Subject: Gesture hand for our school visits

We run visiting workshops on wireless control and build our own demonstration equipment. A pupil wears our bend-sensor glove. We now need the other half: a 3D-printed robotic hand that stands on a table and copies the glove. We need one this year.

It should read as an adult left hand, 180 to 240 mm from wrist to longest fingertip. With its base it must stay under 400 mm high, fit a 220 mm square of table (controls included, supply plug not), and weigh under 1 kg. Pupils should be able to see the drives working.

Each of the four fingers must fold on its own, through at least 70° and at 240° per second. The thumb may stay still. Each fingertip carries a 10 g coloured cap, and a fist may be held for a minute.

Pupils will poke it. With the base held, an upright finger must survive 20 N on its tip from the front, and the two outer fingers the same from the side. It is used indoors and dry.

Power comes from our 5 V, 20 W adapter with a 5.5 x 2.5 mm barrel plug. Commands arrive over WiFi. We also need the controller's three-wire serial lead within reach without opening anything. One stop control must cut power to the finger drives but leave the network connection up.

On tour, our presenter must be able to replace a broken finger with nothing but a screwdriver and spare parts.

We are a small model-making workshop. One technician will build it with hand tools and a bench drill. We have no lathe or milling machine, and we won't make moulds for a single unit.

## Design

**What a poke does to a finger**

The longest finger sets the loads. At 105 mm from its pin to its tip, the hand measures 210 mm from the top of the wrist collar to that tip, the middle of the range asked for. I apply the 20 N knock 5 mm below the tip.

- At the knuckle: 20 N x 100 mm = 2.0 N m.
- At the base's top: 20 N x 232 mm = 4.6 N m.
- To open a folded middle finger: about 19 g at 50 mm plus the 10 g cap at 105 mm, or 19 N mm at 80°.

The knock sizes the knuckles. The small opening torque sizes the drives.

**Four hinges, and the motors out of the hand**

| Choice | Taken | Alternative | Why it loses |
|---|---|---|---|
| Finger | One piece on one hinge, 80° | Three joints each | Twelve hinges to build and knock about; one already gives the 70° |
| Thumb | Fixed, part of the palm | Fifth drive | Five stalled servos at 0.72 A plus 0.3 A of logic take 3.9 A of the adapter's 4 A |
| Servos | In the base | In the palm | Servo and drum are 40 mm long; the palm's room is at most 31 mm deep, and two end to end, or four drums abreast, need at least 80 mm where it is 74 mm wide |
| Opening | Spring in each knuckle | Second cord | Eight cords to thread, guide and keep taut, where four will do |
| Base | Clear sheet box | Printed box | It would hide the drives |

The box is 170 mm square. The wrist stands 110 mm behind its front edge, so the folded middle fingertip, 107 mm ahead of the wrist's axis, stays over the box.

**A knuckle that takes the knock**

Each knuckle is a fork in the palm and a tongue in the finger, on a 3 mm hardened pin. When the finger is upright, their heels meet about 8.5 mm behind the pin. A front knock therefore loads the pin with 2000 / 8.5 = 235 N.

- The tongue has two 3.6 mm cheeks, bonded to a 4 mm brass sleeve. Bearing pressure is 235 / (2 x 3.6 x 4) = 8 MPa.
- Each fork lug is 2.7 mm thick. Its mean tension beside the bore is 118 / (5.9 x 2.7) = 7 MPa.
- A side knock on the index finger acts 86 mm above its pin. The cheeks, 8.4 mm apart between centres, take it as a couple of 1720 / 8.4 = 205 N.

Bending and the eyes' shape raise these stresses. I estimate a peak of 35 MPa along the print layers and 16 MPa across them, against about 50 and 25 for PLA. This needs a test.

The fork's 18 mm tapered tenon sits in the palm, and one screw from behind draws it against the socket's rear wall. That screw is all that holds finger and knuckle in the palm.

**Closing by cord, opening by spring**

The spring has six turns of 0.6 mm wire at 5.6 mm mean diameter, a rate of 11.5 N mm per radian. Wound up 50°, it gives 10 N mm upright. At 80° of fold it gives 26 N mm, against the 19 needed.

The cord enters the palm 9.5 mm ahead of the pin and 5.4 mm below it. On the middle knuckle, the worst, its lever is 9.0 mm upright and 7.1 mm folded. The drum winds it at 5.75 mm radius. I allow 60 % efficiency for the bends.

- **Holding a fist:** 26 / (7.1 / 5.75 x 0.6) = 35 N mm at the servo, 19 % of its 180 N mm stall torque. I allow a third for steady use.
- **Speed:** the cord's lever can't exceed 10.9 mm, so the drum turns at most 1.9 x 240 = 456° per second. The servo class does about 600 unloaded.
- **Travel:** closing draws 13.9 mm, or 139° of the servo's 180°. After 0.5 mm for stretch, 3.6 mm remains to trim out slack and creep.
- **Cord:** a stalled servo pulls 180 / 5.75 = 31 N on braid rated at 350 N.

Straight PTFE liners guide the cords through the palm. Ceramic eyelets take the bends at both ends. Each cord finishes in a turn round a screw between two washers, so it can be clamped at any length.

**Materials and processes for a single unit**

| Pieces | Material | Process | What it asks of the shape |
|---|---|---|---|
| Palm with thumb | PLA | Printed upright, four perimeters | Gabled roof over the hollow |
| Four fingers | PLA | Printed on their sides | Layers run lengthwise; teardrop bead hole |
| Forks, tongues | PLA | Printed solid on their backs, bores drilled | 45° tails under the eyes |
| Cord drums | PETG, for the servo's warmth | Printed solid | 45° groove flank |
| Flange, servo bracket, collar, brace, patch, clip, screw blocks | PLA | Printed | A flat face to stand on |
| Lid, walls, floor, lid bar | 3 mm acrylic | Laser-cut | Tabs and slots |
| Sleeves | Brass C260 tube | Sawn, drilled | Plain length |
| Return springs | Spring steel | Wound | Straight legs |
| Rear strip | Natural rubber, 1.5 mm | Laser-cut | Flat outline |
| Power board, controller | FR4 | Circuit boards, soldered | Four standoffs each |

Servos, arms, pins, cord, beads, liners, eyelets, connectors, switch, socket, feet and screws are bought. No piece needs a lathe, milling machine or mould, but hand tools and a bench drill don't cover the printing, the laser-cutting or the bare circuit boards, which must be ordered out where the workshop lacks the machine.

**Power, stop and leads**

Four stalled servos draw 4 x 0.72 = 2.9 A. With 0.3 A of logic that is 3.2 A, or 16 W. Each servo has a resettable fuse that holds 0.3 A and trips at 0.6 A.

The toggle in the front wall cuts only the servo rail. The controller is fed from ahead of it and stays on the network. I choose a toggle with a light 2 N action, because a stiff one would lift the box.

No electric lead crosses a finger joint. The servo leads have slack to lower the floor 80 mm. The serial lead rises through the lid to a plug on top, and a clip under the lid grips it.

**Building it and changing a finger**

1. Cement the lid, side walls and rear wall.
2. Build the hand on its wrist flange: liners, eyelets, then the knuckles with their fingers.
3. Set the hand on the lid by two dowels and screw it from below.
4. Fit the bracket with its servos and drums, then thread and clamp the cords.
5. Add the brace, the floor with both boards, and last the front wall.

To change a finger, take off the front wall (two screws) and the floor (four). Loosen that cord's clamp and undo the one screw behind the knuckle. The spare comes with its knuckle fitted and its cord knotted behind the bead; thread that down and clamp it.

**Check against the brief**

| Target | Verdict |
|---|---|
| Hand 180 to 240 mm | Met: 210 mm; seen from the palm side the thumb is on the left, as on a left hand |
| Height under 400 mm | Met: 340 mm |
| 220 mm square | 175 x 188 mm with screw heads, toggle and socket; to be checked with the clamp |
| Under 1 kg | About 0.83 kg estimated without the clamp; to be weighed with it |
| Drives visible | Met: clear amber walls |
| Four independent folds, 70° | Met: 80° each |
| 240° per second | Closing is feasible by the sums above; opening relies on the spring alone; both to be tested |
| 10 g cap | The spring beats the weight by 5 N mm at the least, near 55° of fold; cord drag to be tested |
| Fist for a minute | 19 % of stall torque; warming to be tested, also of the PLA bracket that holds the servos, which must change to PETG if it softens |
| 20 N knocks | To be tested, including palm sockets, lid and clamp |
| 5 V, 20 W, given plug | Met: 16 W with all servos stalled |
| WiFi; serial lead in reach | Met: plug on the lid |
| Stop leaves network up | Met |
| Finger change by screwdriver | To be tested: the M3 screws take a No. 1 cross tip, the clamp screws a No. 0, so the one screwdriver must have a reversible blade; the box must be opened and the cord threaded by hand |

The first of these weak spots needs a cure; the others I accept:

- **It tips easily.** Standing free, it goes over at roughly 8.2 N x 73 mm / 340 mm = 1.8 N on a fingertip from the side, and sooner from the front, because the rear feet are only 48 mm behind the wrist's axis. It has no ballast, so someone must hold the base when pupils touch it. Before I release it for pupils, the base must get a hand-tightened clamp to the table's edge that holds against the 20 N knock, within the 220 mm square and 1 kg. That need is missed: the model still lacks this clamp. A side knock on the index finger, 322 mm above the table, turns the box with 20 N x 322 mm = 6.4 N m. The box's weight takes 0.6 N m of it, so a clamp at the middle of the front must hold down 5.8 N m / 73 mm = 80 N. I still have to work out how that pull reaches the walls past a 3 mm floor on four screws, how thick a table the jaw must take, and how to keep the clamp to the 170 g and the 32 mm of depth that are left.
- **Software alone limits closing.** Only the upright end has a hard stop.
- **Finger position is inferred.** The only sensor is inside the servo, so a slack cord goes unnoticed.
- **The knuckles are unsealed.** That suits dry indoor use only.

design.py (build123d, millimetres) builds the pieces and their assembly, and ends with product, the parts list, where each made piece names the folder of its shop programs. Its other words: bodies: what moves as one, the first standing still; joins: how the copies of a body hold; joints: a tree, each at 0 in the pose drawn; holds_by: the pair that keeps a setting, or hand, or load; flexible: thin and springy; stops: copies that meet at the end of a range; couples: gears, screws, belts and cables; springs: their two ends; cables: drawn only; order: each copy with the way it comes from, and how far; show: about six seconds of the product at work; yearly: how many are made in a year; spec: the ratings, loads, sizes and flows of such a product; drives: what moves each axis; tools: tool points with their payload. Part 1 of 2:

FILE: design.py
"""Gesture-copying hand: four printed fingers, closed by cords from micro servos in an acrylic box and opened by springs."""

import functools
import math
from bisect import bisect

from build123d import *


UP = (Align.CENTER, Align.CENTER, Align.MIN)
DOWN = (Align.CENTER, Align.CENTER, Align.MAX)
LEAD_IN = 0.5  # chamfer on tenons, spigots and mouths
GLUE_GAP = 0.15  # a side, between printed pieces that are glued or pushed together
M2_CLEAR, M3_CLEAR = 2.4, 3.4
TAPPING_D, TAPPING_L, TAPPING_PILOT, TAPPING_CLEAR = 2.2, 9.5, 1.7, 2.6  # screws of the brace and the forks

# Box. The hand stands on the z axis.
SHEET = 3
BOX = 170  # wide and deep
BOX_H = 100
BOX_REAR = 60
BOX_FRONT = BOX_REAR - BOX
BOX_MID = BOX_REAR - BOX / 2
BOX_FOOT = 3  # the walls' clearance over the table
LID_TOP = BOX_FOOT + BOX_H
LID_UNDER = LID_TOP - SHEET
TAB, TAB_PITCH, TAB_PLAY = 25, 65, 0.15  # finger joints of lid and floor; play at each end
CORNER_FINGER = 20  # finger joints between the walls
FOOT_H, FOOT_PITCH = 8, 146  # as far into the corners as the walls allow
FLOOR_TOP = FOOT_H + SHEET
PANEL_SCREW_L, FLOOR_SCREW_PITCH, WALL_SCREW_Z = 8, 110, BOX_FOOT + BOX_H / 2  # floor and front wall come off for service
BLOCK_W, BLOCK_L, BLOCK_H, BLOCK_TAB = 12, 8, 10, (8, 4)  # holds the insert for one such screw
OPENING = 27  # for the cords
BAR_L, BAR_H, BAR_SHOULDER, BAR_Y = 108, 5, 1.5, -60
LEAD_HOLE, LEAD_HOLE_AT = 15, (69, -56)
CLIP_AT, CLIP_TAB, CLIP_TAB_PITCH = (25.5, -39), (4, 2), 8.5
CLIP_H, CLIP_W, CLIP_JAW, CLIP_GAP = 4, 6, 5, 1  # its jaw squeezes the serial lead against the lid
JACK_AT, SWITCH_AT = (-66, 28), (-50, 50)  # x and z in the rear and the front wall
PANEL_PLAY = 0.2

# Wrist. From here to the knuckles, heights count from the lid's top.
FLANGE_D, FLANGE_H, FLANGE_EDGE = 53, 6, 1.5
FLANGE_PCD, HAND_SCREWS, BRACKET_SCREWS = 38, (45, 135, 270), (90, 210, 330)  # M3; hand and bracket each have their own
DOWEL_D, DOWEL_L, DOWEL_AT = 3, 12, (19, 3)  # a pair, bonded in the flange, lines up hand, lid and bracket
INSERT_D, INSERT_HOLE_L = 4, 5  # M3 x 4 heat-set insert
COLLAR = (47, 38)  # oval
COLLAR_WALL, COLLAR_TOP, COLLAR_SLANT, COLLAR_SLIT = 1.2, 26.5, 7, 2
WRIST = tuple(size - 2 * (COLLAR_WALL + GLUE_GAP) for size in COLLAR)
WRIST_BORE = (38, 29)
SPIGOT_TOP, SOCKET_TOP = 21, 21.5
BRACE_H, BRACE_TOE, BRACE_TOE_H, BRACE_W, BRACE_TOE_W = 20, -58.5, 3.5, 7.5, 4.5
WING_D, WING_Z = 25, (4, 9)  # the brace's half-round wings
BRACE_EDGE, WING_EDGE, BRACE_PLAY = 1.6, 2.2, 0.2
BRACE_SCREWS_Y = (-33, -43)
BRACE_KEY = 1  # reaches into the collar's slit

# Palm: z, left, right, front, back, fullness (2 is an ellipse). The back stays full behind the knuckles' sockets. Thicknesses
PALM_ROWS = [
    (FLANGE_H, -23.5, 23.5, -19, 19, 2), (22, -23.5, 23.5, -19, 19, 2), (31, -25, 24.5, -19, 19, 2.1),
    (40, -29, 29, -19, 18, 2.2), (50, -34.5, 35, -19, 17, 2.5), (58, -38.5, 38.5, -19, 16.5, 2.7),
    (68, -41, 40.5, -17.5, 16, 2.9), (80, -39, 43, -15.5, 14.5, 3.1), (92, -35, 44.5, -14.5, 13.5, 3.4),
    (100, -33.5, 47, -14.5, 13.5, 3.7), (108, -33, 50, -16, 13.5, 4.2), (118, -31, 51.5, -17.5, 13.5, 4.5),
    (132, -28.5, 51, -18, 13.5, 4.5),
]
# Mounds on its face: x, z, half width, half height, rise
PALM_MOUNDS = [
    (-18, 68, 19, 22, 9.5),  # ball of the thumb
    (24, 64, 16, 20, 6),  # heel
    (-21, 122, 10, 14, 5), (1, 118, 11, 9, 5), (20, 115, 9, 9, 5), (40, 108, 10, 10, 7),  # pads under the fingers
]
# Folds in its face: points in x and z, depth, half width
PALM_FOLDS = [
    ([(-8, 106), (6, 103), (15, 98), (33, 95)], 1.2, 4),  # under the pads
    ([(7, 106), (10, 114), (11, 118)], 1.2, 2.5), ([(25, 107), (30, 116)], 1.2, 2.5),  # between them
    ([(4, 78), (5, 102)], 0.7, 2),  # the crease runs on through the hollow
    ([(8, 63), (22, 62), (35, 59)], -1.8, 4), ([(9, 74), (27, 72)], -0.7, 3), ([(16, 50), (31, 50)], -0.7, 3),  # crests of the heel
    ([(-26, 78), (-19, 79), (-6, 75)], -1.2, 6), ([(-15, 65), (-2, 63)], -0.8, 3), ([(-22, 60), (-15, 57)], -0.8, 3),  # and of the thumb's ball
]
CREASE_Z, CREASE_REACH, CREASE_DEPTH, CREASE_W = 52, 28, 1.2, 2.5  # line up the middle of the palm
BROW, BROW_FRONT, BROW_BACK = 3.5, 0.5, 0.15  # the palm rounds off toward the knuckles: over what height, by what share
LOFT_STEP, PALM_STEP = 3, 2  # between lofted sections
THUMB_ROWS = [
    (42, -24, -8, -12, 4, 2.2), (53, -34, -8, -19, 7, 2.2), (62, -40, -11, -23, 7, 2.2), (71, -46, -16, -25, 7, 2.3),
    (81, -47.5, -22, -25, 5, 2.3), (91, -49.5, -30, -25, 1, 2.3), (100, -53.5, -35, -27, -5, 2.3),
    (107, -57, -36.5, -29, -9, 2.4), (120, -58, -38, -32, -13, 2.4), (130, -58, -41, -33, -17, 2.3),
    (136, -57.5, -44.5, -32, -19, 2.2),
]
THUMB_TIP, THUMB_BLEND = 144.5, 2
THUMB_LINES, THUMB_LINE_R, THUMB_LINE_DEPTH = (122.5, 135.5), 1, 0.5  # short creases under its pad and its tip
HOLLOW_ROWS = [  # room in the palm, with a gabled roof that prints unsupported
    (SOCKET_TOP, -19.5, 19.5, -15, 15, 2), (31, -19.5, 19.5, -15, 15, 2), (43, -26.5, 26.5, -16, 14.5, 2.2),
    (58, -34, 34.5, -18, 13, 2.6), (72, -36, 37.5, -16.5, 12, 2.8), (83, -33, 37.5, -12.5, 10.5, 3),
    (93, -28, 31, -7.5, 6.5, 3), (102, -21, 22, -1.5, 0.5, 3),
]
PATCH = [(37, 96), (56, 96), (56, 115), (44, 115), (42, 109), (39, 109)]  # outline in x and z
PATCH_STEP_Z, PATCH_STEP = 107.5, 0.6  # its lower part stands forward
PATCH_T, PATCH_BACK = 1.2, 4

# Knuckles: x and z of the pin's middle, and the lean of the finger
KNUCKLES = {"Index": (-19.5, 133, -3), "Middle": (4, 132, 2), "Ring": (24.5, 128.5, 22), "Little": (43, 119, 23)}
PIN_Y = -3
FOLD = 80
KNOCK = 20  # N, on a fingertip from the front or the side, with the box held: standing free, it tips first
# The sizes below count from the pin: x along it, z along the finger
KNUCKLE_W, TONGUE_W, LUG_PLAY = 18, 12, 0.3
LUG_R, CHEEK_R = 4.5, 5.2  # the fork's lugs reach into the finger's root, and the tongue's cheeks into the fork's tenon
LUG_ROOT, CHEEK_EDGE = 0.8, 0.4  # the fillet at each lug's root, and the chamfer that clears it
SEAT, ROOT = 5, 4  # the palm's top under the pin, the finger's root over it
LEAF_FRONT = 4  # where each leaf meets palm or finger
HEEL_FRONT, HEEL_BACK, HEEL_EDGE = 7, 10, 0.5  # the heels meet when the finger is upright
TONGUE_TENON, FORK_TENON = ((10, 12.5), (10, 12.5), 10), ((15, 14), (10, 12), 18)  # root, tip and length, sized for that knock
TENON_EDGE, TENON_NOSE, SOCKET_NOSE = 2.5, 0.8, 1.2  # its rear and front corners are cut off, and the socket's are round
FORK_SCREW_Z, FORK_SCREW_Y, SPOT_FACE = -19.5, 13, 5  # one screw from behind frees a finger with its knuckle
PIN_D, PIN_L, PIN_FAST, PIN_FREE = 3, 20, 3.1, 3.1  # ISO 8734 hardened dowel, bonded in the fork and free in the sleeve
SLEEVE_D, SLEEVE_WALL, SLEEVE_SEAT, SLEEVE_EDGE = 4, 0.5, 4.1, 0.2  # brass tube, bonded through both cheeks of the tongue
# A torsion spring on the sleeve, inside the tongue, opens the finger; it sits wound up by its preload in degrees
SPRING_WIRE, SPRING_D, SPRING_TURNS, SPRING_SPAN, SPRING_LEG, SPRING_PRELOAD = 0.6, 5.6, 6, 3.75, 12, 50
POCKET_W, POCKET_R, POCKET_LIP = 4.8, 3.4, 2.5
LEG_WAY = (1.6, 2.4, SPRING_LEG + 0.5)  # each leg bears on the rear of such a hole

# Fingers: z, left, right, front, back, fullness. Thicknesses
FINGER_ROWS = {
    "Index": [(ROOT, -10.5, 9.5, -5.5, 12.5, 3.2), (13, -10.5, 8.5, -5.5, 12.5, 3), (25, -10, 8, -5.5, 11.5, 2.4),
              (39, -8.5, 8, -4, 10.5, 2.3), (53, -7, 8, -5.5, 9.5, 2.3), (65, -5.5, 8, -4, 9, 2.3),
              (76, -4.5, 8.5, -5, 8, 2.2), (84, -3.5, 8.5, -4.5, 7, 2.1)],
    "Middle": [(ROOT, -10.5, 10, -5.5, 12.5, 3.2), (15, -9.5, 8.5, -5.5, 12.5, 3), (28, -9.5, 8.5, -6, 11, 2.4),
               (43, -9.5, 8.5, -5.5, 10, 2.3), (60, -9, 8.5, -8, 8.5, 2.3), (74, -8.5, 9, -8, 7, 2.3),
               (88, -8, 9, -10.5, 4.5, 2.2), (97, -6.5, 8, -10.5, 2.5, 2.1)],
    "Ring": [(ROOT, -9.5, 7.5, -5.5, 12.5, 3.4), (16, -10, 7.5, -5.5, 12.5, 3.2), (28, -10, 8, -5.5, 11.5, 2.4),
             (42, -9.5, 8, -4, 11, 2.3), (54, -9, 7, -5, 10, 2.3), (67, -8.5, 6, -3.5, 10, 2.3),
             (78, -7.5, 5.5, -4, 9, 2.2), (86, -7.5, 5.5, -3, 8.5, 2.1)],
    "Little": [(ROOT, -8.5, 9, -5.5, 12.5, 3.2), (14, -9, 8.5, -5.5, 12.5, 3), (25, -9.5, 8, -5.5, 11, 2.4),
               (37, -9.5, 7, -4.5, 10, 2.3), (49, -9.5, 5.5, -5, 9, 2.3), (60, -9.5, 4.5, -4, 8.5, 2.3),
               (70, -10, 3, -4.5, 7.5, 2.2), (76.5, -10, 2.5, -4, 7, 2.1)],
}
FINGER_L = {"Index": 91, "Middle": 105, "Ring": 92.5, "Little": 83}
ANCHORS = {"Index": (2.5, 33.5), "Middle": (1, 34.5), "Ring": (-2.5, 37.5), "Little": (-3, 32.5)}  # x and z of the cord's hole
ANCHOR_D, ANCHOR_RAMP = 4, 4.5
BEAD_SEAT, BEAD_HOLE = -1.5, 5.4  # the knotted cord draws its bead in from behind, onto this shoulder
BEAD_D, BEAD_L, BEAD_BORE = 5, 4, 1
STRIP_L, STRIP_W, STRIP_END, STRIP_T = 42, 11, 3, 1.5  # rubber strip that covers the index knuckle's outer end
STRIP_AT, STRIP_TURN, STRIP_PLAY = (-10.5, 3, 6.5), 15, 0.4
STRIP_FLAT_X = -28.8  # how far the strip's way cuts into the palm's edge, from the hand's axis

# Cords and their PTFE liners. The cord is pre-stretched braided UHMWPE line of 350 N, which gives 0.1 % under 5 N
CORD_D, CORD_HOLE = 0.5, 2
EYE_SUNK, EYE_NOTCH = 0.4, (2.5, 8, 0.9)  # a folded finger stays clear of the eyelet, and its cord leaves by a notch
EYE = (0, -9.5, -SEAT - EYE_SUNK)  # where the cord enters the palm, from the pin
COMB_PITCH, COMB_Y = 6, 3  # the cords' row under the flange
EYELET_D, EYELET_L, EYELET_BORE, EYELET_RIM, EYELET_RIM_T, EYELET_ROUND = 3, 4, 1.5, 4.5, 1, (1, 0.4)  # ceramic; one at each place where a cord bends
LINER_D, LINER_BORE, LINER_L, LINER_HOLE, LINER_FUNNEL = 2.5, 1.5, 110, 3.2, 5
LINER_START = EYELET_L + 0.2  # from the eye
GUIDE_D, GUIDE_WEB = 6.6, 1.7  # tubes on a web lead the liners through the palm's hollow

# Micro servo, 13 g class. Its origin lies under the ears, on the output's axis
SERVO_L, SERVO_W, SERVO_UP, SERVO_DOWN = 22.8, 12.2, 6.8, 15.9
SERVO_EARS, SERVO_EAR_T, SERVO_HOLE_PITCH, SERVO_HOLE = 32.3, 2.5, 27.8, 2
SERVO_AXIS, SERVO_BOSS, SERVO_BOSS_H, SERVO_GEAR_COVER = 6.1, 11.6, 4, 5.6
SERVO_MID = SERVO_AXIS - SERVO_L / 2
SERVO_OUTLET = 4 - SERVO_DOWN
SPLINE_D, SPLINE_H, SPLINE_TEETH, SPLINE_GROOVE = 4.8, 3, 21, (0.5, 0.3, 2.6)
ARM_L, ARM_T, ARM_HUB, ARM_ROOT, ARM_TIP, ARM_HOLES = 18, 1.5, 7.2, 5.2, 3.1, (8.6, 11.2, 13.7, 16.2)
SPLINE_TOP, SPLINE_TAP = SERVO_UP + SERVO_BOSS_H + SPLINE_H, 4  # tapped M2, so deep
ARM_TOP = SPLINE_TOP + 1.2
ARM_RAISED = 30  # its angle with the finger upright, 10 degrees from the end of the servo's travel
SERVO_STALL, CORD_EFFICIENCY = 0.18, 0.6  # N m; a third of it for steady use
STALL_SHARE = 0.93  # what the drop in its fuse leaves of the stall torque
# Cord drum, keyed on the servo's arm. Its heights count from its rear face
DRUM_D, DRUM_RIM, DRUM_H, DRUM_EDGE, BRIDGE_STEP = 11, 20, 11, 0.3, 0.2
DRUM_LEVER, DRUM_Z = (DRUM_D + CORD_D) / 2, ARM_TOP - ARM_T
GROOVE_W, GROOVE_FLARE, NOTCH_W = 1, 0.5, 2  # the groove's floor, the rise of its rear flank, and the cord's way to the drum's face
DRUM_SCREW_L, DRUM_SCREW_IN, DRUM_BORE = 8, 3, 4.6  # M2, in place of the arm's own screw; its length in the output, and its head's counterbore
# The cord ends in a turn round an M2 screw on the drum's face, between two washers
CLAMP_AT, CLAMP_SCREW_L, CLAMP_INSERT, CLAMP_HOLE_L = 5.8, 4, (3, 3), 4
WASHER_D, WASHER_BORE, WASHER_T = 5, 2.2, 0.3  # ISO 7089

# Servo bracket: two cheeks under the lid. The tiers are staggered so that the lower cords pass the upper drums, and the upper arms the lower drums
SERVOS = {"Index": (-32, 66), "Middle": (-27, 36), "Ring": (27, 36), "Little": (32, 66)}  # x and z of each output
UPPER = ("Index", "Little")
CHEEK_Y, CHEEK_T, CHEEK_X, CHEEK_BOTTOM = 20, 6, (4.5, 48), 30
HATCH_X, HATCH_Z = (12, 43), (73, 90)  # an upper servo passes through here with its lead, then drops into its slot
BRACKET_TOP_T, BRACKET_FRONT, GUSSET, GUSSET_T = 3.5, -16, 20, 3
WINDOW, WINDOW_MOUTH, HEAD_CLEAR = (30, 8), 20, 7  # its top lets the cords and the heads of the hand's screws through
SERVO_PLAY, SERVO_PILOT = 0.5, 1.6
GROOVE_Z = CHEEK_Y - COMB_Y - DRUM_Z  # each drum's groove lies under the cords' row

# Boards on the floor, with Molex KK 254 headers as ways, x and y on the board
BOARD_T, BOARD_HOLE, BOARD_INSET, STANDOFF_L, STANDOFF_AF = 1.6, 3.2, 4.5, 10, 5.5
BOARD_Z = FLOOR_TOP + STANDOFF_L
POWER_BOARD, POWER_BOARD_AT = (72, 44), (0, -30)
CONTROLLER, CONTROLLER_AT = (60, 44), (24, -80)
POWER_HEADERS = {"Middle": (3, -18, 16), "Index": (3, -6, 16), "Little": (3, 6, 16), "Ring": (3, 18, 16), "Supply": (4, -16, -16), "Link": (6, 14, -16)}
CONTROLLER_HEADERS = {"Link": (6, -10, -17), "Serial": (3, 17, 10.5)}
WAY_PITCH, HEADER_PIN, HEADER_DRILL, HEADER_W, HEADER_BASE, HEADER_H = 2.54, 0.64, 1.2, 5.8, 3.2, 11.7
HEADER_PIN_Z = (-3.2, 10.7)
PLUG_H, PLUG_Y = 12.7, (-1.7, 3.1)
SERIAL_PLUG_AT = (57, -93)  # lies on the lid
WIRE_D, SUPPLY_WIRE_D = 1.2, 1.7

# Barrel socket and toggle switch
JACK_FLANGE, JACK_FLANGE_H, JACK_FLATS, JACK_L, JACK_MOUTH, JACK_DEEP, JACK_PIN = 13.8, 2, 11, 14, 6.3, 10, 2.45  # for a 5.5 x 2.5 plug
JACK_TAGS, JACK_TAG, JACK_NUT_H = (0, -4, 4), (2.2, 0.4, 4.5), 4.3
JACK_NECK, JACK_NUT_AF = 12, 14  # M12 x 1
SWITCH_CASE, SWITCH_BUSH, SWITCH_PIVOT, SWITCH_BALL, SWITCH_LEVER, SWITCH_TILT = (13, 8, 10), 9, 7, 4.2, 11, 12
SWITCH_NECK, SWITCH_NUT_AF, SWITCH_NUT_H = 6, 8, 2  # M6 x 0.75
SWITCH_TAGS, SWITCH_TAG = (-4.7, 0), (0.8, 2, 4)


def blend(rows, at):
    """The sizes at a place between rows, on smooth curves that never overshoot them."""
    at = min(max(at, rows[0][0]), rows[-1][0])
    k = min(bisect([row[0] for row in rows], at), len(rows) - 1) - 1
    step = rows[k + 1][0] - rows[k][0]
    t = (at - rows[k][0]) / step

    def slope(j, i):
        p, q = ((rows[m + 1][i] - rows[m][i]) / (rows[m + 1][0] - rows[m][0]) for m in (max(j - 1, 0), min(j, len(rows) - 2)))
        return 2 * p * q / (p + q) if p * q > 0 else 0

    return [(1 - t) ** 2 * ((1 + 2 * t) * rows[k][i] + t * step * slope(k, i))
            + t * t * ((3 - 2 * t) * rows[k + 1][i] - (1 - t) * step * slope(k + 1, i)) for i in range(1, len(rows[0]))]


def spaced(start, end, step):
    count = round((end - start) / step)
    return [start + (end - start) * k / count for k in range(count + 1)]


def rim(angle, fullness):
    """A point on a unit section; angle 0 is the front."""
    u, v = math.sin(angle), -math.cos(angle)
    radius = (abs(u) ** fullness + abs(v) ** fullness) ** (-1 / fullness)
    return u * radius, v * radius


def section(z, left, right, front, back, fullness, share=1.0, count=16):
    spots = (rim(math.pi + math.tau * k / count, fullness) for k in range(count))
    points = [Vector((left + right + share * u * (right - left)) / 2, (front + back + share * v * (back - front)) / 2, z) for u, v in spots]
    return Wire([Edge.make_spline(points, periodic=True, parameters=list(range(count + 1)))])


def limb(rows, tip=None):
    """A smooth body along z through its rows, closed by a dome that ends at tip."""
    sections = [section(z, *blend(rows, z)) for z in spaced(rows[0][0], rows[-1][0], LOFT_STEP)]
    if tip:
        z, *last = rows[-1]
        sections += [section(z + (tip - z) * math.sin(a), *last, share=math.cos(a)) for a in map(math.radians, (20, 38, 54, 68, 78, 85))]
    return Solid.make_loft(sections)


def knuckle(name):
    """A knuckle's place on the hand."""
    x, z, lean = KNUCKLES[name]
    return Location((x, PIN_Y, z), (0, lean, 0))


FORK_SCREW = Location((0, FORK_SCREW_Y, FORK_SCREW_Z), (-90, 0, 0))  # from the pin


def spot(place, *point):
    return (place * Location(point)).position


def seat_line(reach):
    """The palm's top in x and z: a flat under each knuckle, so far to each side."""
    return [(p.X, p.Z) for name in KNUCKLES for p in (spot(knuckle(name), side * reach, 0, -SEAT) for side in (-1, 1))]


def distance(x, z, points):
    """From a place on the palm's face to the nearest point of a fold."""
    gaps = []
    for (ax, az), (bx, bz) in zip(points, points[1:]):
        t = min(max(((x - ax) * (bx - ax) + (z - az) * (bz - az)) / ((bx - ax) ** 2 + (bz - az) ** 2), 0), 1)
        gaps.append(math.hypot(x - ax - t * (bx - ax), z - az - t * (bz - az)))
    return min(gaps)


def palm_section(z, grow=0.0, count=72):
    left, right, front, back, fullness = blend(PALM_ROWS, z)
    middle, arch, points = (left + right) / 2, seat_line(KNUCKLE_W / 4), []
    arch = [(-60, arch[0][1] - 3), *arch, (60, arch[-1][1] - 6)]
    for k in range(count + 1):
        turn = math.tau * k / count
        u, v = rim(turn - 0.5 * math.sin(turn), fullness)  # closer together on the face
        x = middle + u * ((right - left) / 2 + grow)
        brow = 1 / (1 + math.exp((blend(arch, x)[0] + 1.5 - z) / BROW))
        rise = sum(high * math.exp(-((x - mx) / wide) ** 2 - ((z - mz) / tall) ** 2) for mx, mz, wide, tall, high in PALM_MOUNDS)
        rise -= sum(deep * math.exp(-distance(x, z, points) / wide) for points, deep, wide in PALM_FOLDS)
        rise -= CREASE_DEPTH * math.exp(-abs(x - middle) / CREASE_W - ((z - CREASE_Z) / CREASE_REACH) ** 4)
        face, rear = (rise - front) * (1 - BROW_FRONT * brow) + grow, back * (1 - BROW_BACK * brow) + grow
        points.append(Vector(x, v * (rear + (face - rear) * (1 - math.tanh(3 * v)) / 2), z))
    return Wire([Edge.make_spline(points, parameters=list(range(count + 1)))])


def palm_skin(start, end, grow=0.0):
    return Solid.make_loft([palm_section(z, grow) for z in spaced(start, end, PALM_STEP)])


def cord_way(name):
    """The straight way of a cord through the hand: its origin is the eye, and z points down to the flange's underside."""
    eye = spot(knuckle(name), *EYE)
    return Plane(eye, z_dir=comb(name) - eye)


def comb(name):
    return Vector((list(KNUCKLES).index(name) - 1.5) * COMB_PITCH, COMB_Y, 0)


def eyelet_places(name):
    """The mouths at the knuckle and under the flange, each with z pointing into the hand."""
    return cord_way(name).location, Plane(comb(name), z_dir=-cord_way(name).z_dir).location


def strip_plane():
    """The rear strip's inner face, from the index pin: x runs up the strip and z away from the hand."""
    place = Location(STRIP_AT) * Rot(0, -KNUCKLES["Index"][2], 0) * Rot(0, 0, -STRIP_TURN)
    return Plane(place * Plane((0, 0, 0), x_dir=(0, 0, 1), z_dir=(-1, 0, 0)).location)


def strip_outline(grow=0.0):
    with BuildSketch(mode=Mode.PRIVATE) as outline:
        long, wide, end = STRIP_L / 2 + grow, STRIP_W / 2 + grow, STRIP_END / 2 + grow
        with BuildLine():
            for side in (-1, 1):
                ThreePointArc((-long, side * end), (0, side * wide), (long, side * end))
                Line((side * long, -end), (side * long, end))
        make_face()
        fillet(outline.vertices(), 1)
    return outline.sketch


def tenon_size(tenon, z, grow=0.0):
    """Its width and depth, so far from its root."""
    root, tip, long = tenon
    return [a + (b - a) * z / long + grow for a, b in zip(root, tip)]


@functools.cache
def socket(tenon, rear_gap):
    """Room for a knuckle's tenon, over a face at z = 0."""
    with BuildPart(mode=Mode.PRIVATE) as room:
        for z, flare in ((-LEAD_IN, 2 * LEAD_IN), (LEAD_IN, 0), (tenon[2] + LEAD_IN, 0)):
            with BuildSketch(Plane.XY.offset(z)) as mouth:
                with Locations((0, HEEL_BACK + rear_gap + flare / 2)):
                    Rectangle(*tenon_size(tenon, z, 2 * GLUE_GAP + flare), align=(Align.CENTER, Align.MAX))
                fillet(mouth.vertices().group_by(Axis.Y)[-1], TENON_EDGE + flare / 2)
                fillet(mouth.vertices().group_by(Axis.Y)[0], SOCKET_NOSE + flare / 2)
        loft(ruled=True)
    return room.part


def flange_holes(angles):
    return [(FLANGE_PCD / 2 * math.cos(a), FLANGE_PCD / 2 * math.sin(a)) for a in map(math.radians, angles)]


def dowel_places():
    return [(side * DOWEL_AT[0], DOWEL_AT[1]) for side in (-1, 1)]


def collar_rim():
    return Plane(Location((0, 0, COLLAR_TOP), (0, COLLAR_SLANT, 0)))


# ---- The hand


def palm_hollow():
    """The room in the palm, less the guide tubes and the web that ties them to its sides."""
    room, eye = limb(HOLLOW_ROWS), cord_way("Middle").origin
    with BuildPart(mode=Mode.PRIVATE) as guides:
        with Locations(Plane((0, COMB_Y, 0), x_dir=(1, 0, 0), z_dir=(0, eye.Y - COMB_Y, eye.Z))):
            Box(2 * PALM_ROWS[-1][2], GUIDE_WEB, eye.Z, align=UP)
        with Locations(*[eyelet_places(name)[1] for name in KNUCKLES]):
            Cylinder(GUIDE_D / 2, LINER_L, align=UP)
    with BuildPart(mode=Mode.PRIVATE) as hollow:
        add(room)
        add(guides.part, mode=Mode.SUBTRACT)
    return hollow.part


def make_palm():
    """The walls behind the knuckles' sockets are 4 to 6 thick. A knock stresses their skins to 27 MPa along the layers and 13 across."""
    with BuildPart() as rebate:  # for the collar
        with BuildSketch():
            Circle(FLANGE_D / 2 + 5)
            Ellipse(WRIST[0] / 2, WRIST[1] / 2, mode=Mode.SUBTRACT)
        extrude(amount=2 * COLLAR_TOP)
        split(bisect_by=collar_rim().offset(GLUE_GAP), keep=Keep.BOTTOM)
    with BuildPart() as flat:  # the rear strip swings over it, and it stops short of the index socket's wall
        with BuildSketch(Plane(knuckle("Index") * strip_plane().location).offset(-STRIP_PLAY)):
            RectangleRounded(STRIP_L + 3, 2 * STRIP_W + 6, 4)
        extrude(amount=6)
        split(bisect_by=Plane.YZ.offset(STRIP_FLAT_X), keep=Keep.BOTTOM)
    skin, thumb, hollow = palm_skin(FLANGE_H, PALM_ROWS[-1][0]), limb(THUMB_ROWS, THUMB_TIP), palm_hollow()
    room = socket(FORK_TENON, 0)  # its screw draws each tenon against the socket's rear wall
    with BuildPart() as palm:
        add(skin)
        add(thumb)
        fillet(palm.edges(Select.NEW), THUMB_BLEND)
        for z in THUMB_LINES:
            left, right, front, *_ = blend(THUMB_ROWS, z)
            with Locations(Location(((left + right) / 2, front + THUMB_LINE_DEPTH - THUMB_LINE_R, z), (0, 90, 0))):
                Cylinder(THUMB_LINE_R, right - left, mode=Mode.SUBTRACT)
        seats = seat_line(KNUCKLE_W / 2 + LUG_PLAY)
        ends = seat_line(KNUCKLE_W)
        with BuildSketch(Plane.XZ):
            Polygon(ends[0], *seats[1:-1], ends[-1], (ends[-1][0], 150), (ends[0][0], 150), align=None)
        extrude(amount=40, both=True, mode=Mode.SUBTRACT)
        add(flat.part, mode=Mode.SUBTRACT)
        add(rebate.part, mode=Mode.SUBTRACT)
        with BuildSketch(Plane.XY.offset(FLANGE_H)):  # takes the flange's spigot
            Ellipse(WRIST_BORE[0] / 2, WRIST_BORE[1] / 2)
        extrude(amount=SOCKET_TOP - FLANGE_H, mode=Mode.SUBTRACT)
        for z, flare in ((-LEAD_IN, 2 * LEAD_IN), (LEAD_IN, 0)):
            with BuildSketch(Plane.XY.offset(FLANGE_H + z)):
                Ellipse(WRIST_BORE[0] / 2 + flare - GLUE_GAP, WRIST_BORE[1] / 2 + flare - GLUE_GAP)
        loft(mode=Mode.SUBTRACT)
        add(hollow, mode=Mode.SUBTRACT)
        for name in KNUCKLES:
            with Locations(knuckle(name) * Location((0, 0, -SEAT), (0, 180, 0))):
                add(room, mode=Mode.SUBTRACT)
            with Locations(knuckle(name) * FORK_SCREW):
                Cylinder(SPOT_FACE / 2, 10, align=UP, mode=Mode.SUBTRACT)
                Cylinder(TAPPING_CLEAR / 2, 5, align=DOWN, mode=Mode.SUBTRACT)
            with Locations(cord_way(name).offset(EYELET_RIM_T + GLUE_GAP)):  # the eyelet's seat, and one unbroken way for the liner
                Cylinder(EYELET_RIM / 2 + GLUE_GAP, 3 * EYELET_RIM_T, align=DOWN, mode=Mode.SUBTRACT)
                Cone(LINER_HOLE / 2 + 0.3, LINER_HOLE / 2 - 0.1, 0.4, align=UP, mode=Mode.SUBTRACT)
                Cylinder(LINER_HOLE / 2, LINER_L, align=UP, mode=Mode.SUBTRACT)
            with Locations(knuckle(name) * Pos(0, EYE[1], -SEAT)):
                Box(EYE_NOTCH[0], EYE_NOTCH[1], 2 * EYE_NOTCH[2], align=(Align.CENTER, Align.MAX, Align.CENTER), mode=Mode.SUBTRACT)
    return palm.part


def finger(name):
    x, z = ANCHORS[name]
    skin, room = limb(FINGER_ROWS[name], FINGER_L[name]), socket(TONGUE_TENON, GLUE_GAP)
    front = blend(FINGER_ROWS[name], z)[2]
    flat = strip_outline(0.2)
    with BuildPart() as part:
        add(skin)
        with Locations((0, 0, ROOT)):
            add(room, mode=Mode.SUBTRACT)
        with Locations(*[Location((side * TONGUE_W / 2, 0, 0), (0, side * 90, 0)) for side in (-1, 1)]):  # clears the fork's lugs
            Cylinder(LUG_R + LUG_PLAY, KNUCKLE_W, align=UP, mode=Mode.SUBTRACT)
        with Locations(Plane.XZ.offset(-BEAD_SEAT) * Pos(x, z)):  # the cord's hole
            Cylinder(ANCHOR_D / 2, 15, align=UP, mode=Mode.SUBTRACT)
        with BuildSketch(Plane.XZ.offset(-BEAD_SEAT)), Locations((x, z)):  # the bead's way in: a teardrop, which prints lying down
            Circle(BEAD_HOLE / 2)
            Rectangle(BEAD_HOLE / 2, BEAD_HOLE / 2, rotation=135, align=(Align.MIN, Align.MIN))
        extrude(amount=-15, mode=Mode.SUBTRACT)
        with Locations(Plane((x, front + 1.2, z), z_dir=(0, -2.2, -ANCHOR_RAMP))):  # ramp that leads the cord out
            Cone(ANCHOR_D / 2 - 0.2, 1.2, 1.5 * ANCHOR_RAMP, align=UP, mode=Mode.SUBTRACT)
        if name == "Index":  # seat of the rear strip
            with BuildSketch(strip_plane()):
                add(flat)
            extrude(amount=4, mode=Mode.SUBTRACT)
    return part.part


def make_index_finger():
    return finger("Index")


def make_middle_finger():
    return finger("Middle")


def make_ring_finger():
    return finger("Ring")


def make_little_finger():
    return finger("Little")


def leaf(way, depth, tenon):
    """A hinge leaf's heel and tenon, up (1) or down (-1) from the pin."""
    with BuildPart(mode=Mode.PRIVATE) as blank:
        with Locations((0, (HEEL_FRONT + HEEL_BACK) / 2, way * depth / 2)):
            Box(KNUCKLE_W, HEEL_BACK - HEEL_FRONT, depth)
        chamfer([e for e in blank.edges().group_by(Axis.Y)[-1] if abs(e.center().Z) < depth], HEEL_EDGE)
        for z in (0, tenon[2]):
            with BuildSketch(Plane.XY.offset(way * (depth + z))) as outline:
                with Locations((0, HEEL_BACK)):
                    Rectangle(*tenon_size(tenon, z), align=(Align.CENTER, Align.MAX))
                chamfer(outline.vertices().group_by(Axis.Y)[-1], TENON_EDGE)
                chamfer(outline.vertices().group_by(Axis.Y)[0], TENON_NOSE)
        loft(ruled=True)
        chamfer(blank.faces().sort_by(Axis.Z)[-1 if way > 0 else 0].edges(), LEAD_IN)
    return blank.part


def eye_outline(way, depth, radius):
    """A leaf's eye, up to its heel. Its 45 degree tail prints unsupported."""
    tail = radius * math.sqrt(0.5)
    with BuildSketch(mode=Mode.PRIVATE) as outline:
        with BuildLine():
            Polyline((tail, -way * tail), (2 * tail + 1, way), (2 * tail + 1, way * depth), (-LEAF_FRONT, way * depth), (-radius, 0))
            ThreePointArc((-radius, 0), (0, -way * radius), (tail, -way * tail))
        make_face()
    return outline.sketch


def leg_way(way):
    """The middle of the hole for the spring's leg, up (1) or down (-1) from the pin."""
    return way * (POCKET_W - LEG_WAY[0]) / 2, (SPRING_D + SPRING_WIRE - LEG_WAY[1]) / 2, way * LEG_WAY[2] / 2


def make_knuckle_fork():
    blank, lug, cradle = leaf(-1, SEAT, FORK_TENON), eye_outline(-1, SEAT, LUG_R), CHEEK_R + LUG_PLAY
    tail = cradle * math.sqrt(0.5)
    with BuildPart() as room:  # the tongue turns in a cradle, whose floor is the tenon's wide root
        with BuildSketch(Plane.YZ):
            with BuildLine():
                Polyline((tail, -tail), (2 * tail + SEAT, SEAT), (-SEAT, SEAT), (-SEAT, -cradle), (0, -cradle))
                TangentArc((0, -cradle), (tail, -tail), tangent=(1, 0))
            make_face()
        extrude(amount=TONGUE_W / 2 + LUG_PLAY, both=True)
        fillet([e for face in room.faces().filter_by(Axis.X) for e in face.edges() if e.center().Z < 1 and e.center().Y > 1 - SEAT], LUG_ROOT)
    with BuildPart() as fork:
        with BuildSketch(Plane.YZ):
            add(lug)
            with Locations((-LEAF_FRONT, 0)):  # each lug stays round down to the tenon's front, clear of the folded finger's root
                Rectangle(LUG_R, SEAT, align=(Align.MAX, Align.MAX), mode=Mode.SUBTRACT)
            Circle(LUG_R)
            Rectangle(HEEL_FRONT, SEAT, align=(Align.MIN, Align.MAX))
        extrude(amount=KNUCKLE_W / 2, both=True)
        add(blank)
        add(room.part, mode=Mode.SUBTRACT)
        with Locations(Plane.YZ):
            Hole(PIN_FAST / 2)
        with Locations(leg_way(-1)):
            Box(*LEG_WAY, mode=Mode.SUBTRACT)
        with Locations(FORK_SCREW):
            Hole(TAPPING_PILOT / 2)
        chamfer([e for e in fork.edges().filter_by(GeomType.CIRCLE) if e.radius < PIN_D and abs(e.arc_center.X) > KNUCKLE_W / 2 - 0.1], 0.3)
    return fork.part


def make_knuckle_tongue():
    """Its two cheeks stand wide apart on the sleeve. A knock stresses their eyes to 35 MPa along the layers and 16 across."""
    blank, cheek = leaf(1, ROOT, TONGUE_TENON), eye_outline(1, ROOT, CHEEK_R)
    with BuildPart() as tongue:
        with BuildSketch(Plane.YZ):
            add(cheek)
            Circle(SLEEVE_SEAT / 2, mode=Mode.SUBTRACT)
        extrude(amount=TONGUE_W / 2, both=True)
        chamfer([e for face in tongue.faces().filter_by(Axis.X) for e in face.edges() if e.center().Z < ROOT and e.center().Y < HEEL_FRONT], CHEEK_EDGE)
        add(blank)
        with BuildSketch(Plane.YZ):  # the spring's pocket: open below, and covered at the front down to the lip
            Circle(POCKET_R)
            Rectangle(2 * POCKET_R, CHEEK_R, align=(Align.CENTER, Align.MAX))
            with Locations((0, -POCKET_LIP)):
                Rectangle(2 * HEEL_FRONT, CHEEK_R, align=(Align.CENTER, Align.MAX))
        extrude(amount=POCKET_W / 2, both=True, mode=Mode.SUBTRACT)
        with Locations(leg_way(1)):
            Box(*LEG_WAY, mode=Mode.SUBTRACT)
    return tongue.part


def make_knuckle_sleeve():
    """The finger's bearing on the pin and the spring's arbor. It spreads a knock over the whole of both cheeks."""
    with BuildPart() as sleeve:
        Cylinder(SLEEVE_D / 2, TONGUE_W)
        Hole(PIN_FREE / 2)
        chamfer(sleeve.edges().filter_by(GeomType.CIRCLE).group_by(SortBy.RADIUS)[0], SLEEVE_EDGE)
    return sleeve.part


def spring_tip(way):
    """The end of the leg in the tongue (1) or in the fork (-1), with z the coil's axis."""
    return Vector(SPRING_D / 2, way * SPRING_LEG, SPRING_SPAN * (way > 0))


def make_return_spring():
    """Music wire, right-handed; folding winds it tighter. It opens the finger with 10 N mm upright and 26 folded, where
    the middle finger's weight and payload ask 19. The wire then bears 1240 MPa, half its strength."""
    with BuildPart() as spring:
        with BuildLine() as wire:
            coil = Helix(SPRING_SPAN / SPRING_TURNS, SPRING_SPAN, SPRING_D / 2)
            Spline(spring_tip(-1), coil @ 0, tangents=((0, 1, 0), coil % 0))
            Spline(coil @ 1, spring_tip(1), tangents=(coil % 1, (0, 1, 0)))
        with BuildSketch(Plane(spring_tip(-1), z_dir=(0, 1, 0))):
            Circle(SPRING_WIRE / 2)
        sweep(path=wire.wire())
    return spring.part


def make_rear_strip():
    outline = strip_outline()
    with BuildPart() as strip:
        extrude(outline, amount=STRIP_T)
    return strip.part


def make_edge_patch():
    low, high = PATCH[0][1] - 2 * LOFT_STEP, PATCH[2][1] + 2 * LOFT_STEP
    upper, lower, inside = (palm_skin(low, high, GLUE_GAP + thick) for thick in (PATCH_T, PATCH_T + PATCH_STEP, 0))
    with BuildPart() as shell:
        add(lower)
        split(bisect_by=Plane.XY.offset(PATCH_STEP_Z), keep=Keep.BOTTOM)
        add(upper.split(Plane.XY.offset(PATCH_STEP_Z), keep=Keep.TOP))
    with BuildPart() as patch:
        with BuildSketch(Plane.XZ.offset(-PATCH_BACK)):
            Polygon(*PATCH, align=None)
        extrude(amount=30)
        split(bisect_by=Plane(knuckle("Little")).offset(-SEAT), keep=Keep.BOTTOM)
        add(shell.part, mode=Mode.INTERSECT)
        add(inside, mode=Mode.SUBTRACT)
    return patch.part


def make_collar():
    with BuildPart() as collar:
        with BuildSketch(Plane.XY.offset(FLANGE_H)):
            Ellipse(COLLAR[0] / 2, COLLAR[1] / 2)
            Ellipse(COLLAR[0] / 2 - COLLAR_WALL, COLLAR[1] / 2 - COLLAR_WALL, mode=Mode.SUBTRACT)
            with Locations((0, -COLLAR[1] / 2)):
                Rectangle(COLLAR_SLIT, 10, mode=Mode.SUBTRACT)
        extrude(amount=COLLAR_TOP)
        split(bisect_by=collar_rim(), keep=Keep.BOTTOM)
    return collar.part


def make_wrist_flange():
    with BuildPart() as flange:
        Cylinder(FLANGE_D / 2, FLANGE_H, align=UP)
        fillet(flange.edges().group_by(Axis.Z)[-1], FLANGE_EDGE)
        chamfer(flange.edges().group_by(Axis.Z)[0], 0.4)
        with BuildSketch(Plane.XY.offset(FLANGE_H)):  # the oval spigot centres and clocks the palm
            Ellipse(WRIST_BORE[0] / 2 - GLUE_GAP, WRIST_BORE[1] / 2 - GLUE_GAP)
        extrude(amount=SPIGOT_TOP - FLANGE_H)
        chamfer(flange.edges().group_by(Axis.Z)[-1], LEAD_IN)
        for places, d in ((flange_holes(HAND_SCREWS + BRACKET_SCREWS), INSERT_D), (dowel_places(), DOWEL_D + GLUE_GAP)):
            with Locations(*places):
                Cylinder(d / 2, INSERT_HOLE_L, align=UP, mode=Mode.SUBTRACT)
                Cone(d / 2 + 0.3, d / 2, 0.3, align=UP, mode=Mode.SUBTRACT)
        for name in KNUCKLES:  # a funnel takes each liner down to a shoulder, and its cord runs on through an eyelet
            line = cord_way(name)
            with Locations(line.offset(LINER_START + LINER_L)):
                Cylinder(LINER_HOLE / 2, 30, align=DOWN, mode=Mode.SUBTRACT)
                Cylinder(CORD_HOLE / 2, 30, align=UP, mode=Mode.SUBTRACT)
            with Locations(line.offset((SPIGOT_TOP + 1 - line.origin.Z) / line.z_dir.Z)):
                Cone(LINER_FUNNEL / 2, CORD_HOLE / 2, LINER_FUNNEL, align=UP, mode=Mode.SUBTRACT)
            with Locations(eyelet_places(name)[1]):
                Cylinder(EYELET_RIM / 2 + GLUE_GAP, 2 * EYELET_RIM_T, mode=Mode.SUBTRACT)
                Cylinder(LINER_HOLE / 2, LINER_START, align=UP, mode=Mode.SUBTRACT)
    return flange.part


def make_brace():
    back = -COLLAR[1] / 2
    with BuildPart() as wings:
        with Locations((0, -FLANGE_D / 2, WING_Z[0])):
            Cylinder(WING_D / 2, WING_Z[1] - WING_Z[0], align=UP)
        fillet(wings.edges().filter_by(GeomType.CIRCLE), WING_EDGE)
        split(bisect_by=Plane.XZ.offset(FLANGE_D / 2 - 1), keep=Keep.TOP)
    with BuildPart() as brace:
        with BuildSketch(Plane.YZ):
            with BuildLine():
                Polyline((BRACE_TOE, BRACE_TOE_H), (BRACE_TOE, 0), (back, 0), (back, BRACE_H))
                ThreePointArc((back, BRACE_H), ((back + BRACE_TOE) / 2, 0.72 * BRACE_H), (BRACE_TOE, BRACE_TOE_H))
            make_face()
        extrude(amount=BRACE_W, both=True)
        with BuildSketch():
            Polygon((-BRACE_W / 2, back), (-BRACE_TOE_W / 2, BRACE_TOE), (BRACE_TOE_W / 2, BRACE_TOE), (BRACE_W / 2, back), align=None)
        extrude(amount=2 * BRACE_H, mode=Mode.INTERSECT)
        fillet([e for e in brace.edges() if e.center().Z > 1 and e.center().Y < back - 1], BRACE_EDGE)
        add(wings.part)
        key = COLLAR_SLIT / 2 - GLUE_GAP
        with BuildSketch(Plane.XY.offset(FLANGE_H)):  # the key lines it up with its screws
            Polygon((-key, back), (key, back), (key, back + BRACE_KEY - 0.3), (key - 0.3, back + BRACE_KEY),
                    (0.3 - key, back + BRACE_KEY), (-key, back + BRACE_KEY - 0.3), align=None)
        extrude(amount=BRACE_H - FLANGE_H - 2 * BRACE_EDGE)
        Cylinder(FLANGE_D / 2 + BRACE_PLAY, FLANGE_H + BRACE_PLAY, align=UP, mode=Mode.SUBTRACT)  # steps over the flange
        with Locations(*[(0, y) for y in BRACE_SCREWS_Y]):  # pilots for tapping screws
            Cylinder(TAPPING_PILOT / 2, TAPPING_L - SHEET + 1, align=UP, mode=Mode.SUBTRACT)
    return brace.part


# ---- The box


def tab_places():
    return [side * TAB_PITCH / 2 for side in (-1, 1)]


def make_lid():
    with BuildPart() as lid:
        with BuildSketch():
            with Locations((0, BOX_MID + SHEET / 2)):
                Rectangle(BOX - 2 * SHEET, BOX - SHEET)  # lies on the rear wall
            with Locations(*[(0, BOX_MID + y) for y in tab_places()]):
                Rectangle(BOX, TAB)
            with Locations(*[(x, BOX_FRONT + SHEET) for x in tab_places()]):
                Rectangle(TAB, 2 * SHEET)
            Circle(OPENING / 2, mode=Mode.SUBTRACT)
            with Locations(*flange_holes(HAND_SCREWS + BRACKET_SCREWS)):
                Circle(M3_CLEAR / 2, mode=Mode.SUBTRACT)
            with Locations(*dowel_places()):
                Circle((DOWEL_D + PANEL_PLAY) / 2, mode=Mode.SUBTRACT)
            with Locations(*[(0, y) for y in BRACE_SCREWS_Y]):
                Circle(TAPPING_CLEAR / 2, mode=Mode.SUBTRACT)
            with Locations((0, BAR_Y)):
                Rectangle(BAR_L + 2 * TAB_PLAY, SHEET + 2 * TAB_PLAY, mode=Mode.SUBTRACT)
            with Locations(LEAD_HOLE_AT):
                Circle(LEAD_HOLE / 2, mode=Mode.SUBTRACT)
            with Locations(CLIP_AT), GridLocations(CLIP_TAB_PITCH, 0, 2, 1):
                Rectangle(CLIP_TAB[0] + 2 * TAB_PLAY, CLIP_TAB[1] + 2 * TAB_PLAY, mode=Mode.SUBTRACT)
        extrude(amount=SHEET)
    return lid.part


def make_lid_bar():
    """Fills the lid's slot ahead of the brace's toe, and stands below it as a rib."""
    with BuildPart() as bar:
        with BuildSketch():
            Rectangle(BAR_L, BAR_H, align=(Align.CENTER, Align.MAX))
            with Locations((0, -SHEET)):
                Rectangle(BAR_L + 2 * BAR_SHOULDER, BAR_H - SHEET, align=(Align.CENTER, Align.MAX))
        extrude(amount=SHEET)
    return bar.part


def make_lead_clip():
    """Open at the front, so that the lead slides in and out sideways."""
    root, tip = -CLIP_W / 2, -CLIP_W / 2 - CLIP_JAW
    with BuildPart() as clip:
        with BuildSketch(Plane.YZ):
            Polygon((root, 0), (root, -CLIP_GAP), (tip + 1, -CLIP_GAP), (tip, -CLIP_GAP - LEAD_IN), (tip, -CLIP_H), (-root, -CLIP_H), (-root, 0), align=None)
        extrude(amount=(CLIP_TAB_PITCH + CLIP_TAB[0]) / 2, both=True)
        with GridLocations(CLIP_TAB_PITCH, 0, 2, 1):
            Box(*CLIP_TAB, SHEET, align=UP)
        chamfer(clip.edges().group_by(Axis.Z)[-1], 0.3)
    return clip.part


def make_screw_block():
    """Stands on one panel, with its tab in a slot of it; its face, at z = 0, looks toward the next panel. z is the insert's axis."""
    with BuildPart() as block:
        Box(BLOCK_W, BLOCK_H, BLOCK_L, align=DOWN)
        chamfer(block.edges().group_by(Axis.Z)[-1], LEAD_IN)
        with Locations((0, -BLOCK_H / 2, -BLOCK_L)):
            Box(BLOCK_TAB[0], SHEET, BLOCK_TAB[1], align=(Align.CENTER, Align.MAX, Align.MIN))
        chamfer(block.edges().group_by(Axis.Y)[0], 0.3)
        CounterSinkHole(INSERT_D / 2, INSERT_D / 2 + 0.3, counter_sink_angle=90)
    return block.part


def block_slot():
    """The slot for a block's tab: how far its middle lies behind the block's face, and its sizes along and across the screw."""
    return BLOCK_L - BLOCK_TAB[1] / 2, BLOCK_TAB[1] + 2 * TAB_PLAY, BLOCK_TAB[0] + 2 * TAB_PLAY


def wall(top, gaps, holes, flats=None, block=False):
    """A wall, with y its height over the table. gaps: which of the corner's fingers belong to its neighbours. holes: place and diameter."""
    with BuildPart() as panel:  # all below its top edge
        with BuildSketch():
            with Locations((0, BOX_FOOT)):
                Rectangle(BOX, top - BOX_FOOT, align=(Align.CENTER, Align.MIN))
            with Locations(*[(side * BOX / 2, BOX_FOOT + (k + 0.5) * CORNER_FINGER) for side in (-1, 1) for k in gaps]):
                Rectangle(2 * SHEET, CORNER_FINGER + 2 * TAB_PLAY, mode=Mode.SUBTRACT)
            with Locations(*[(x, LID_TOP) for x in tab_places()]):
                Rectangle(TAB + 2 * TAB_PLAY, 2 * SHEET, mode=Mode.SUBTRACT)
            with Locations(*[(x, 0) for x in tab_places()]):  # open below, so that the floor comes out
                Rectangle(TAB + 4 * TAB_PLAY, 2 * FLOOR_TOP, mode=Mode.SUBTRACT)
            for at, d in holes:
                with Locations(at):
                    Circle(d / 2, mode=Mode.SUBTRACT)
                    if flats:
                        with GridLocations(0, flats + 2, 1, 2):
                            Rectangle(d, 2)
            if block:
                behind, *slot = block_slot()
                with Locations((SHEET + behind - BOX / 2, WALL_SCREW_Z)):
                    Rectangle(*slot, mode=Mode.SUBTRACT)
        extrude(amount=SHEET)
    return panel.part


def make_side_wall():
    return wall(LID_TOP, (1, 3), [((end * FLOOR_SCREW_PITCH / 2, FLOOR_TOP + BLOCK_H / 2), M3_CLEAR) for end in (-1, 1)], block=True)


def make_front_wall():
    """Screwed on, not cemented: with it and the floor off, a straight driver reaches the screws of every drum, cord clamp and servo."""
    screws = [((side * (BOX / 2 - SHEET - BLOCK_H / 2), WALL_SCREW_Z), M3_CLEAR) for side in (-1, 1)]
    return wall(LID_TOP, (0, 2, 4), [(SWITCH_AT, SWITCH_NECK + PANEL_PLAY), *screws])


def make_rear_wall():
    return wall(LID_UNDER, (0, 2, 4), [(JACK_AT, JACK_NECK + PANEL_PLAY)], JACK_FLATS + PANEL_PLAY)


def board_holes(size):
    return [(i * (size[0] / 2 - BOARD_INSET), j * (size[1] / 2 - BOARD_INSET)) for i in (-1, 1) for j in (-1, 1)]


def standoff_places():
    return [(at[0] + x, at[1] + y) for size, at in ((POWER_BOARD, POWER_BOARD_AT), (CONTROLLER, CONTROLLER_AT)) for x, y in board_holes(size)]


def floor_screw_places():
    return [(side, BOX_MID + end * FLOOR_SCREW_PITCH / 2) for side in (-1, 1) for end in (-1, 1)]

def make_floor():
    inside = BOX - 2 * SHEET
    with BuildPart() as floor:
        with BuildSketch():
            with Locations((0, BOX_MID)):
                Rectangle(inside - 2 * TAB_PLAY, inside - 4 * TAB_PLAY)
                with GridLocations(TAB_PITCH, 0, 2, 1):
                    Rectangle(TAB, BOX)
                with GridLocations(0, TAB_PITCH, 1, 2):
                    Rectangle(BOX, TAB)
            behind, *slot = block_slot()
            with Locations(*[(side * (inside / 2 - behind), y) for side, y in floor_screw_places()]):
                Rectangle(*slot, mode=Mode.SUBTRACT)
            with Locations(*standoff_places()):
                Circle(M3_CLEAR / 2, mode=Mode.SUBTRACT)
        extrude(amount=SHEET)
    return floor.part


# ---- Drives


def servo_place(name):
    """Outputs face the front, leads leave outward."""
    x, z = SERVOS[name]
    return Plane((x, CHEEK_Y, z), x_dir=(math.copysign(1, x), 0, 0), z_dir=(0, -1, 0)).location


def arm_place(name):
    return servo_place(name) * Rot(0, 0, 90 - math.copysign(ARM_RAISED, SERVOS[name][0]))


def ear_holes():
    return [SERVO_MID + side * SERVO_HOLE_PITCH / 2 for side in (-1, 1)]


def make_servo_bracket():
    inner, outer = CHEEK_X
    rear, under = CHEEK_Y + CHEEK_T, LID_UNDER - BRACKET_TOP_T
    ear, mouth = abs(flange_holes(BRACKET_SCREWS)[1][0]) + 7, WINDOW_MOUTH / 2
    wide, near, far = WINDOW[0] / 2, COMB_Y - WINDOW[1] / 2, COMB_Y + WINDOW[1] / 2
    with BuildPart() as bracket:
        with BuildSketch(Plane.XY.offset(under)) as top:
            Polygon((0, rear), (0, far), (wide, far), (wide, near), (mouth, near + mouth - wide), (mouth, BRACKET_FRONT), (ear, BRACKET_FRONT),
                    (outer, CHEEK_Y - GUSSET), (outer, rear), align=None)
            mirror(about=Plane.YZ)
            fillet(top.vertices().filter_by(lambda v: 1 < abs(v.X) < outer - 1), 3)
            for places, d in ((flange_holes(BRACKET_SCREWS), M3_CLEAR), (flange_holes(HAND_SCREWS[:2]), HEAD_CLEAR), (dowel_places(), DOWEL_D + 2 * GLUE_GAP)):
                with Locations(*places):
                    Circle(d / 2, mode=Mode.SUBTRACT)
        extrude(amount=BRACKET_TOP_T)
        with Locations(*[(x, y, LID_UNDER) for x, y in dowel_places()]):
            Cone(DOWEL_D / 2, DOWEL_D / 2 + GLUE_GAP + LEAD_IN, GLUE_GAP + LEAD_IN, align=DOWN, mode=Mode.SUBTRACT)
        with BuildSketch(Plane.XZ.offset(-rear)) as cheeks:  # a driver reaches the rear screw between them
            Polygon((inner, under), (inner, CHEEK_BOTTOM), (outer - 5, CHEEK_BOTTOM), (outer, SERVOS["Little"][1] - 10), (outer, under), align=None)
            with Locations((sum(HATCH_X) / 2, sum(HATCH_Z) / 2)):
                RectangleRounded(HATCH_X[1] - HATCH_X[0], HATCH_Z[1] - HATCH_Z[0], 1.5, mode=Mode.SUBTRACT)
            for name, opening in (("Ring", -1), ("Little", 1)):  # open slots, since a servo's lead won't pass a close window
                x, z = SERVOS[name]
                with Locations((x + SERVO_MID, z + opening)):
                    Rectangle(SERVO_L + SERVO_PLAY, SERVO_W + SERVO_PLAY + 2, mode=Mode.SUBTRACT)
            chamfer(cheeks.vertices().filter_by(lambda v: abs(v.Y - CHEEK_BOTTOM) < 0.1 or (abs(v.Y - HATCH_Z[0]) < 0.1 and HATCH_X[0] + 2 < v.X < HATCH_X[1] - 2)), 2 * LEAD_IN)
            mirror(about=Plane.YZ)
        extrude(amount=CHEEK_T)
        for x in (-outer, outer - GUSSET_T):
            with BuildSketch(Plane.YZ.offset(x)):
                Polygon((CHEEK_Y - GUSSET, under), (CHEEK_Y, under - 2 * GUSSET), (CHEEK_Y, under), align=None)
            extrude(amount=GUSSET_T)
        with Locations(*[servo_place(name) * Pos(x, 0) for name in SERVOS for x in ear_holes()]):
            Cylinder(SERVO_PILOT / 2, CHEEK_T, align=DOWN, mode=Mode.SUBTRACT)
    return bracket.part


def make_servo_case():
    with BuildPart() as case:
        with Locations((SERVO_MID, 0, SERVO_UP)):
            Box(SERVO_L, SERVO_W, SERVO_UP + SERVO_DOWN, align=DOWN)
        fillet(case.edges().filter_by(Axis.Z), 0.6)
        for z in (3.6, -10.2):  # seams between lid, middle and floor
            with BuildSketch(Plane.XY.offset(z)), Locations((SERVO_MID, 0)):
                Rectangle(SERVO_L + 1, SERVO_W + 1)
                Rectangle(SERVO_L - 0.5, SERVO_W - 0.5, mode=Mode.SUBTRACT)
            extrude(amount=0.25, mode=Mode.SUBTRACT)
        with BuildSketch():
            with Locations((SERVO_MID, 0)):
                RectangleRounded(SERVO_EARS, SERVO_W, 1)
            with Locations(*[(x, 0) for x in ear_holes()]):
                Circle(SERVO_HOLE / 2, mode=Mode.SUBTRACT)
        extrude(amount=SERVO_EAR_T)
        with Locations((0, 0, SERVO_UP)):
            Cylinder(SERVO_BOSS / 2, SERVO_BOSS_H, align=UP)
            with Locations((-SERVO_BOSS / 2 - 0.8, 0)):
                Cylinder(SERVO_GEAR_COVER / 2, SERVO_BOSS_H, align=UP)
        with Locations((0, 0, SERVO_UP + SERVO_BOSS_H)):
            Hole(SPLINE_D / 2 + 0.2, 2)
        with Locations((SERVO_AXIS, 0, SERVO_OUTLET)):  # the lead comes out here
            Box(3, 3 * WIRE_D + 0.6, WIRE_D + 0.6, mode=Mode.SUBTRACT)
    return case.part


def make_servo_output():
    with BuildPart() as output:
        with Locations((0, 0, SPLINE_TOP)):
            Cylinder(SPLINE_D / 2, SPLINE_H + 2, align=DOWN)
            with PolarLocations(SPLINE_D / 2, SPLINE_TEETH):
                Box(*SPLINE_GROOVE, align=DOWN, mode=Mode.SUBTRACT)
            Hole(1, SPLINE_TAP)
    return output.part


def arm_outline(grow=0.0):
    with BuildSketch(mode=Mode.PRIVATE) as outline:
        root, tip, end = ARM_ROOT / 2 + grow, ARM_TIP / 2 + grow, ARM_L - ARM_TIP / 2
        Circle(ARM_HUB / 2 + grow)
        Polygon((root, 0), (tip, end), (-tip, end), (-root, 0), align=None)
        with Locations((0, end)):
            Circle(tip)
    return outline.sketch


def make_servo_arm():
    outline = arm_outline()
    with BuildPart() as arm:
        with BuildSketch(Plane.XY.offset(ARM_TOP)):
            add(outline)
            with Locations(*[(0, y) for y in ARM_HOLES]):
                Circle(0.5, mode=Mode.SUBTRACT)
        extrude(amount=-ARM_T)
        with Locations((0, 0, ARM_TOP)):
            Cylinder(ARM_HUB / 2, SPLINE_H + 0.8, align=DOWN)
            Hole(M2_CLEAR / 2)
        with Locations((0, 0, SPLINE_TOP)):
            Cylinder(SPLINE_D / 2 + 0.03, SPLINE_H, align=DOWN, mode=Mode.SUBTRACT)
            with PolarLocations(SPLINE_D / 2, SPLINE_TEETH):
                Box(*(size - 0.04 for size in SPLINE_GROOVE), align=DOWN)
    return arm.part


def drum_seat():
    """The height at which the drum's screw bears."""
    return SPLINE_TOP - DRUM_SCREW_IN + DRUM_SCREW_L - DRUM_Z


def make_cord_drum():
    """The servo's arm lies along y in its back. The groove is deep enough to keep a slack cord, and its 45 degree flank prints unsupported."""
    root, outer, rear, front = DRUM_D / 2, DRUM_RIM / 2, GROOVE_Z - GROOVE_W / 2, GROOVE_Z + GROOVE_W / 2
    pocket = arm_outline(GLUE_GAP)
    with BuildPart() as drum:
        with BuildSketch(Plane.XZ):
            Polygon((0, 0), (outer, 0), (outer, rear - GROOVE_FLARE), (root, rear), (root, front), (outer, front + outer - root), (outer, DRUM_H), (0, DRUM_H), align=None)
        revolve(axis=Axis.Z)
        extrude(pocket, amount=ARM_T, dir=(0, 0, 1), mode=Mode.SUBTRACT)
        with Locations((0, 0, ARM_T)):  # two steps let the pocket's roof bridge round the screw's hole
            for wide, high in ((ARM_HUB, BRIDGE_STEP), (M2_CLEAR + BRIDGE_STEP, 2 * BRIDGE_STEP)):
                Box(wide, M2_CLEAR + BRIDGE_STEP, high, align=UP, mode=Mode.SUBTRACT)
        with BuildSketch(Plane.XY.offset(front)), Locations((0, -root)):  # the cord leaves the groove by this notch
            RectangleRounded(NOTCH_W, outer, NOTCH_W / 4, align=(Align.CENTER, Align.MAX))
        extrude(amount=DRUM_H, mode=Mode.SUBTRACT)
        with Locations((0, 0, DRUM_H)):
            CounterBoreHole(M2_CLEAR / 2, DRUM_BORE / 2, DRUM_H - drum_seat())
        with Locations((CLAMP_AT, 0, DRUM_H)):
            Hole(CLAMP_INSERT[0] / 2, CLAMP_HOLE_L)
        chamfer([*drum.edges().group_by(Axis.Z)[0], *drum.edges().group_by(Axis.Z)[-1]], DRUM_EDGE)
    return drum.part


def make_cord_eyelet():
    """Its mouth lies at z = 0, rounded inside and out."""
    with BuildPart() as eyelet:
        Cylinder(EYELET_RIM / 2, EYELET_RIM_T, align=UP)
        Cylinder(EYELET_D / 2, EYELET_L, align=UP)
        Hole(EYELET_BORE / 2)
        for k, radius in zip((0, -1), EYELET_ROUND):
            fillet(eyelet.edges().group_by(Axis.Z)[0].sort_by(SortBy.RADIUS)[k], radius)
        chamfer(eyelet.edges().group_by(Axis.Z)[-1], 0.2)
    return eyelet.part


def make_cord_liner():
    with BuildPart() as liner:
        Cylinder(LINER_D / 2, LINER_L, align=UP)
        Hole(LINER_BORE / 2)
    return liner.part


def make_cord_bead():
    with BuildPart() as bead:
        Cylinder(BEAD_D / 2, BEAD_L, align=UP)
        chamfer(bead.edges().filter_by(GeomType.CIRCLE), 0.3)
        Hole(BEAD_BORE / 2)
    return bead.part
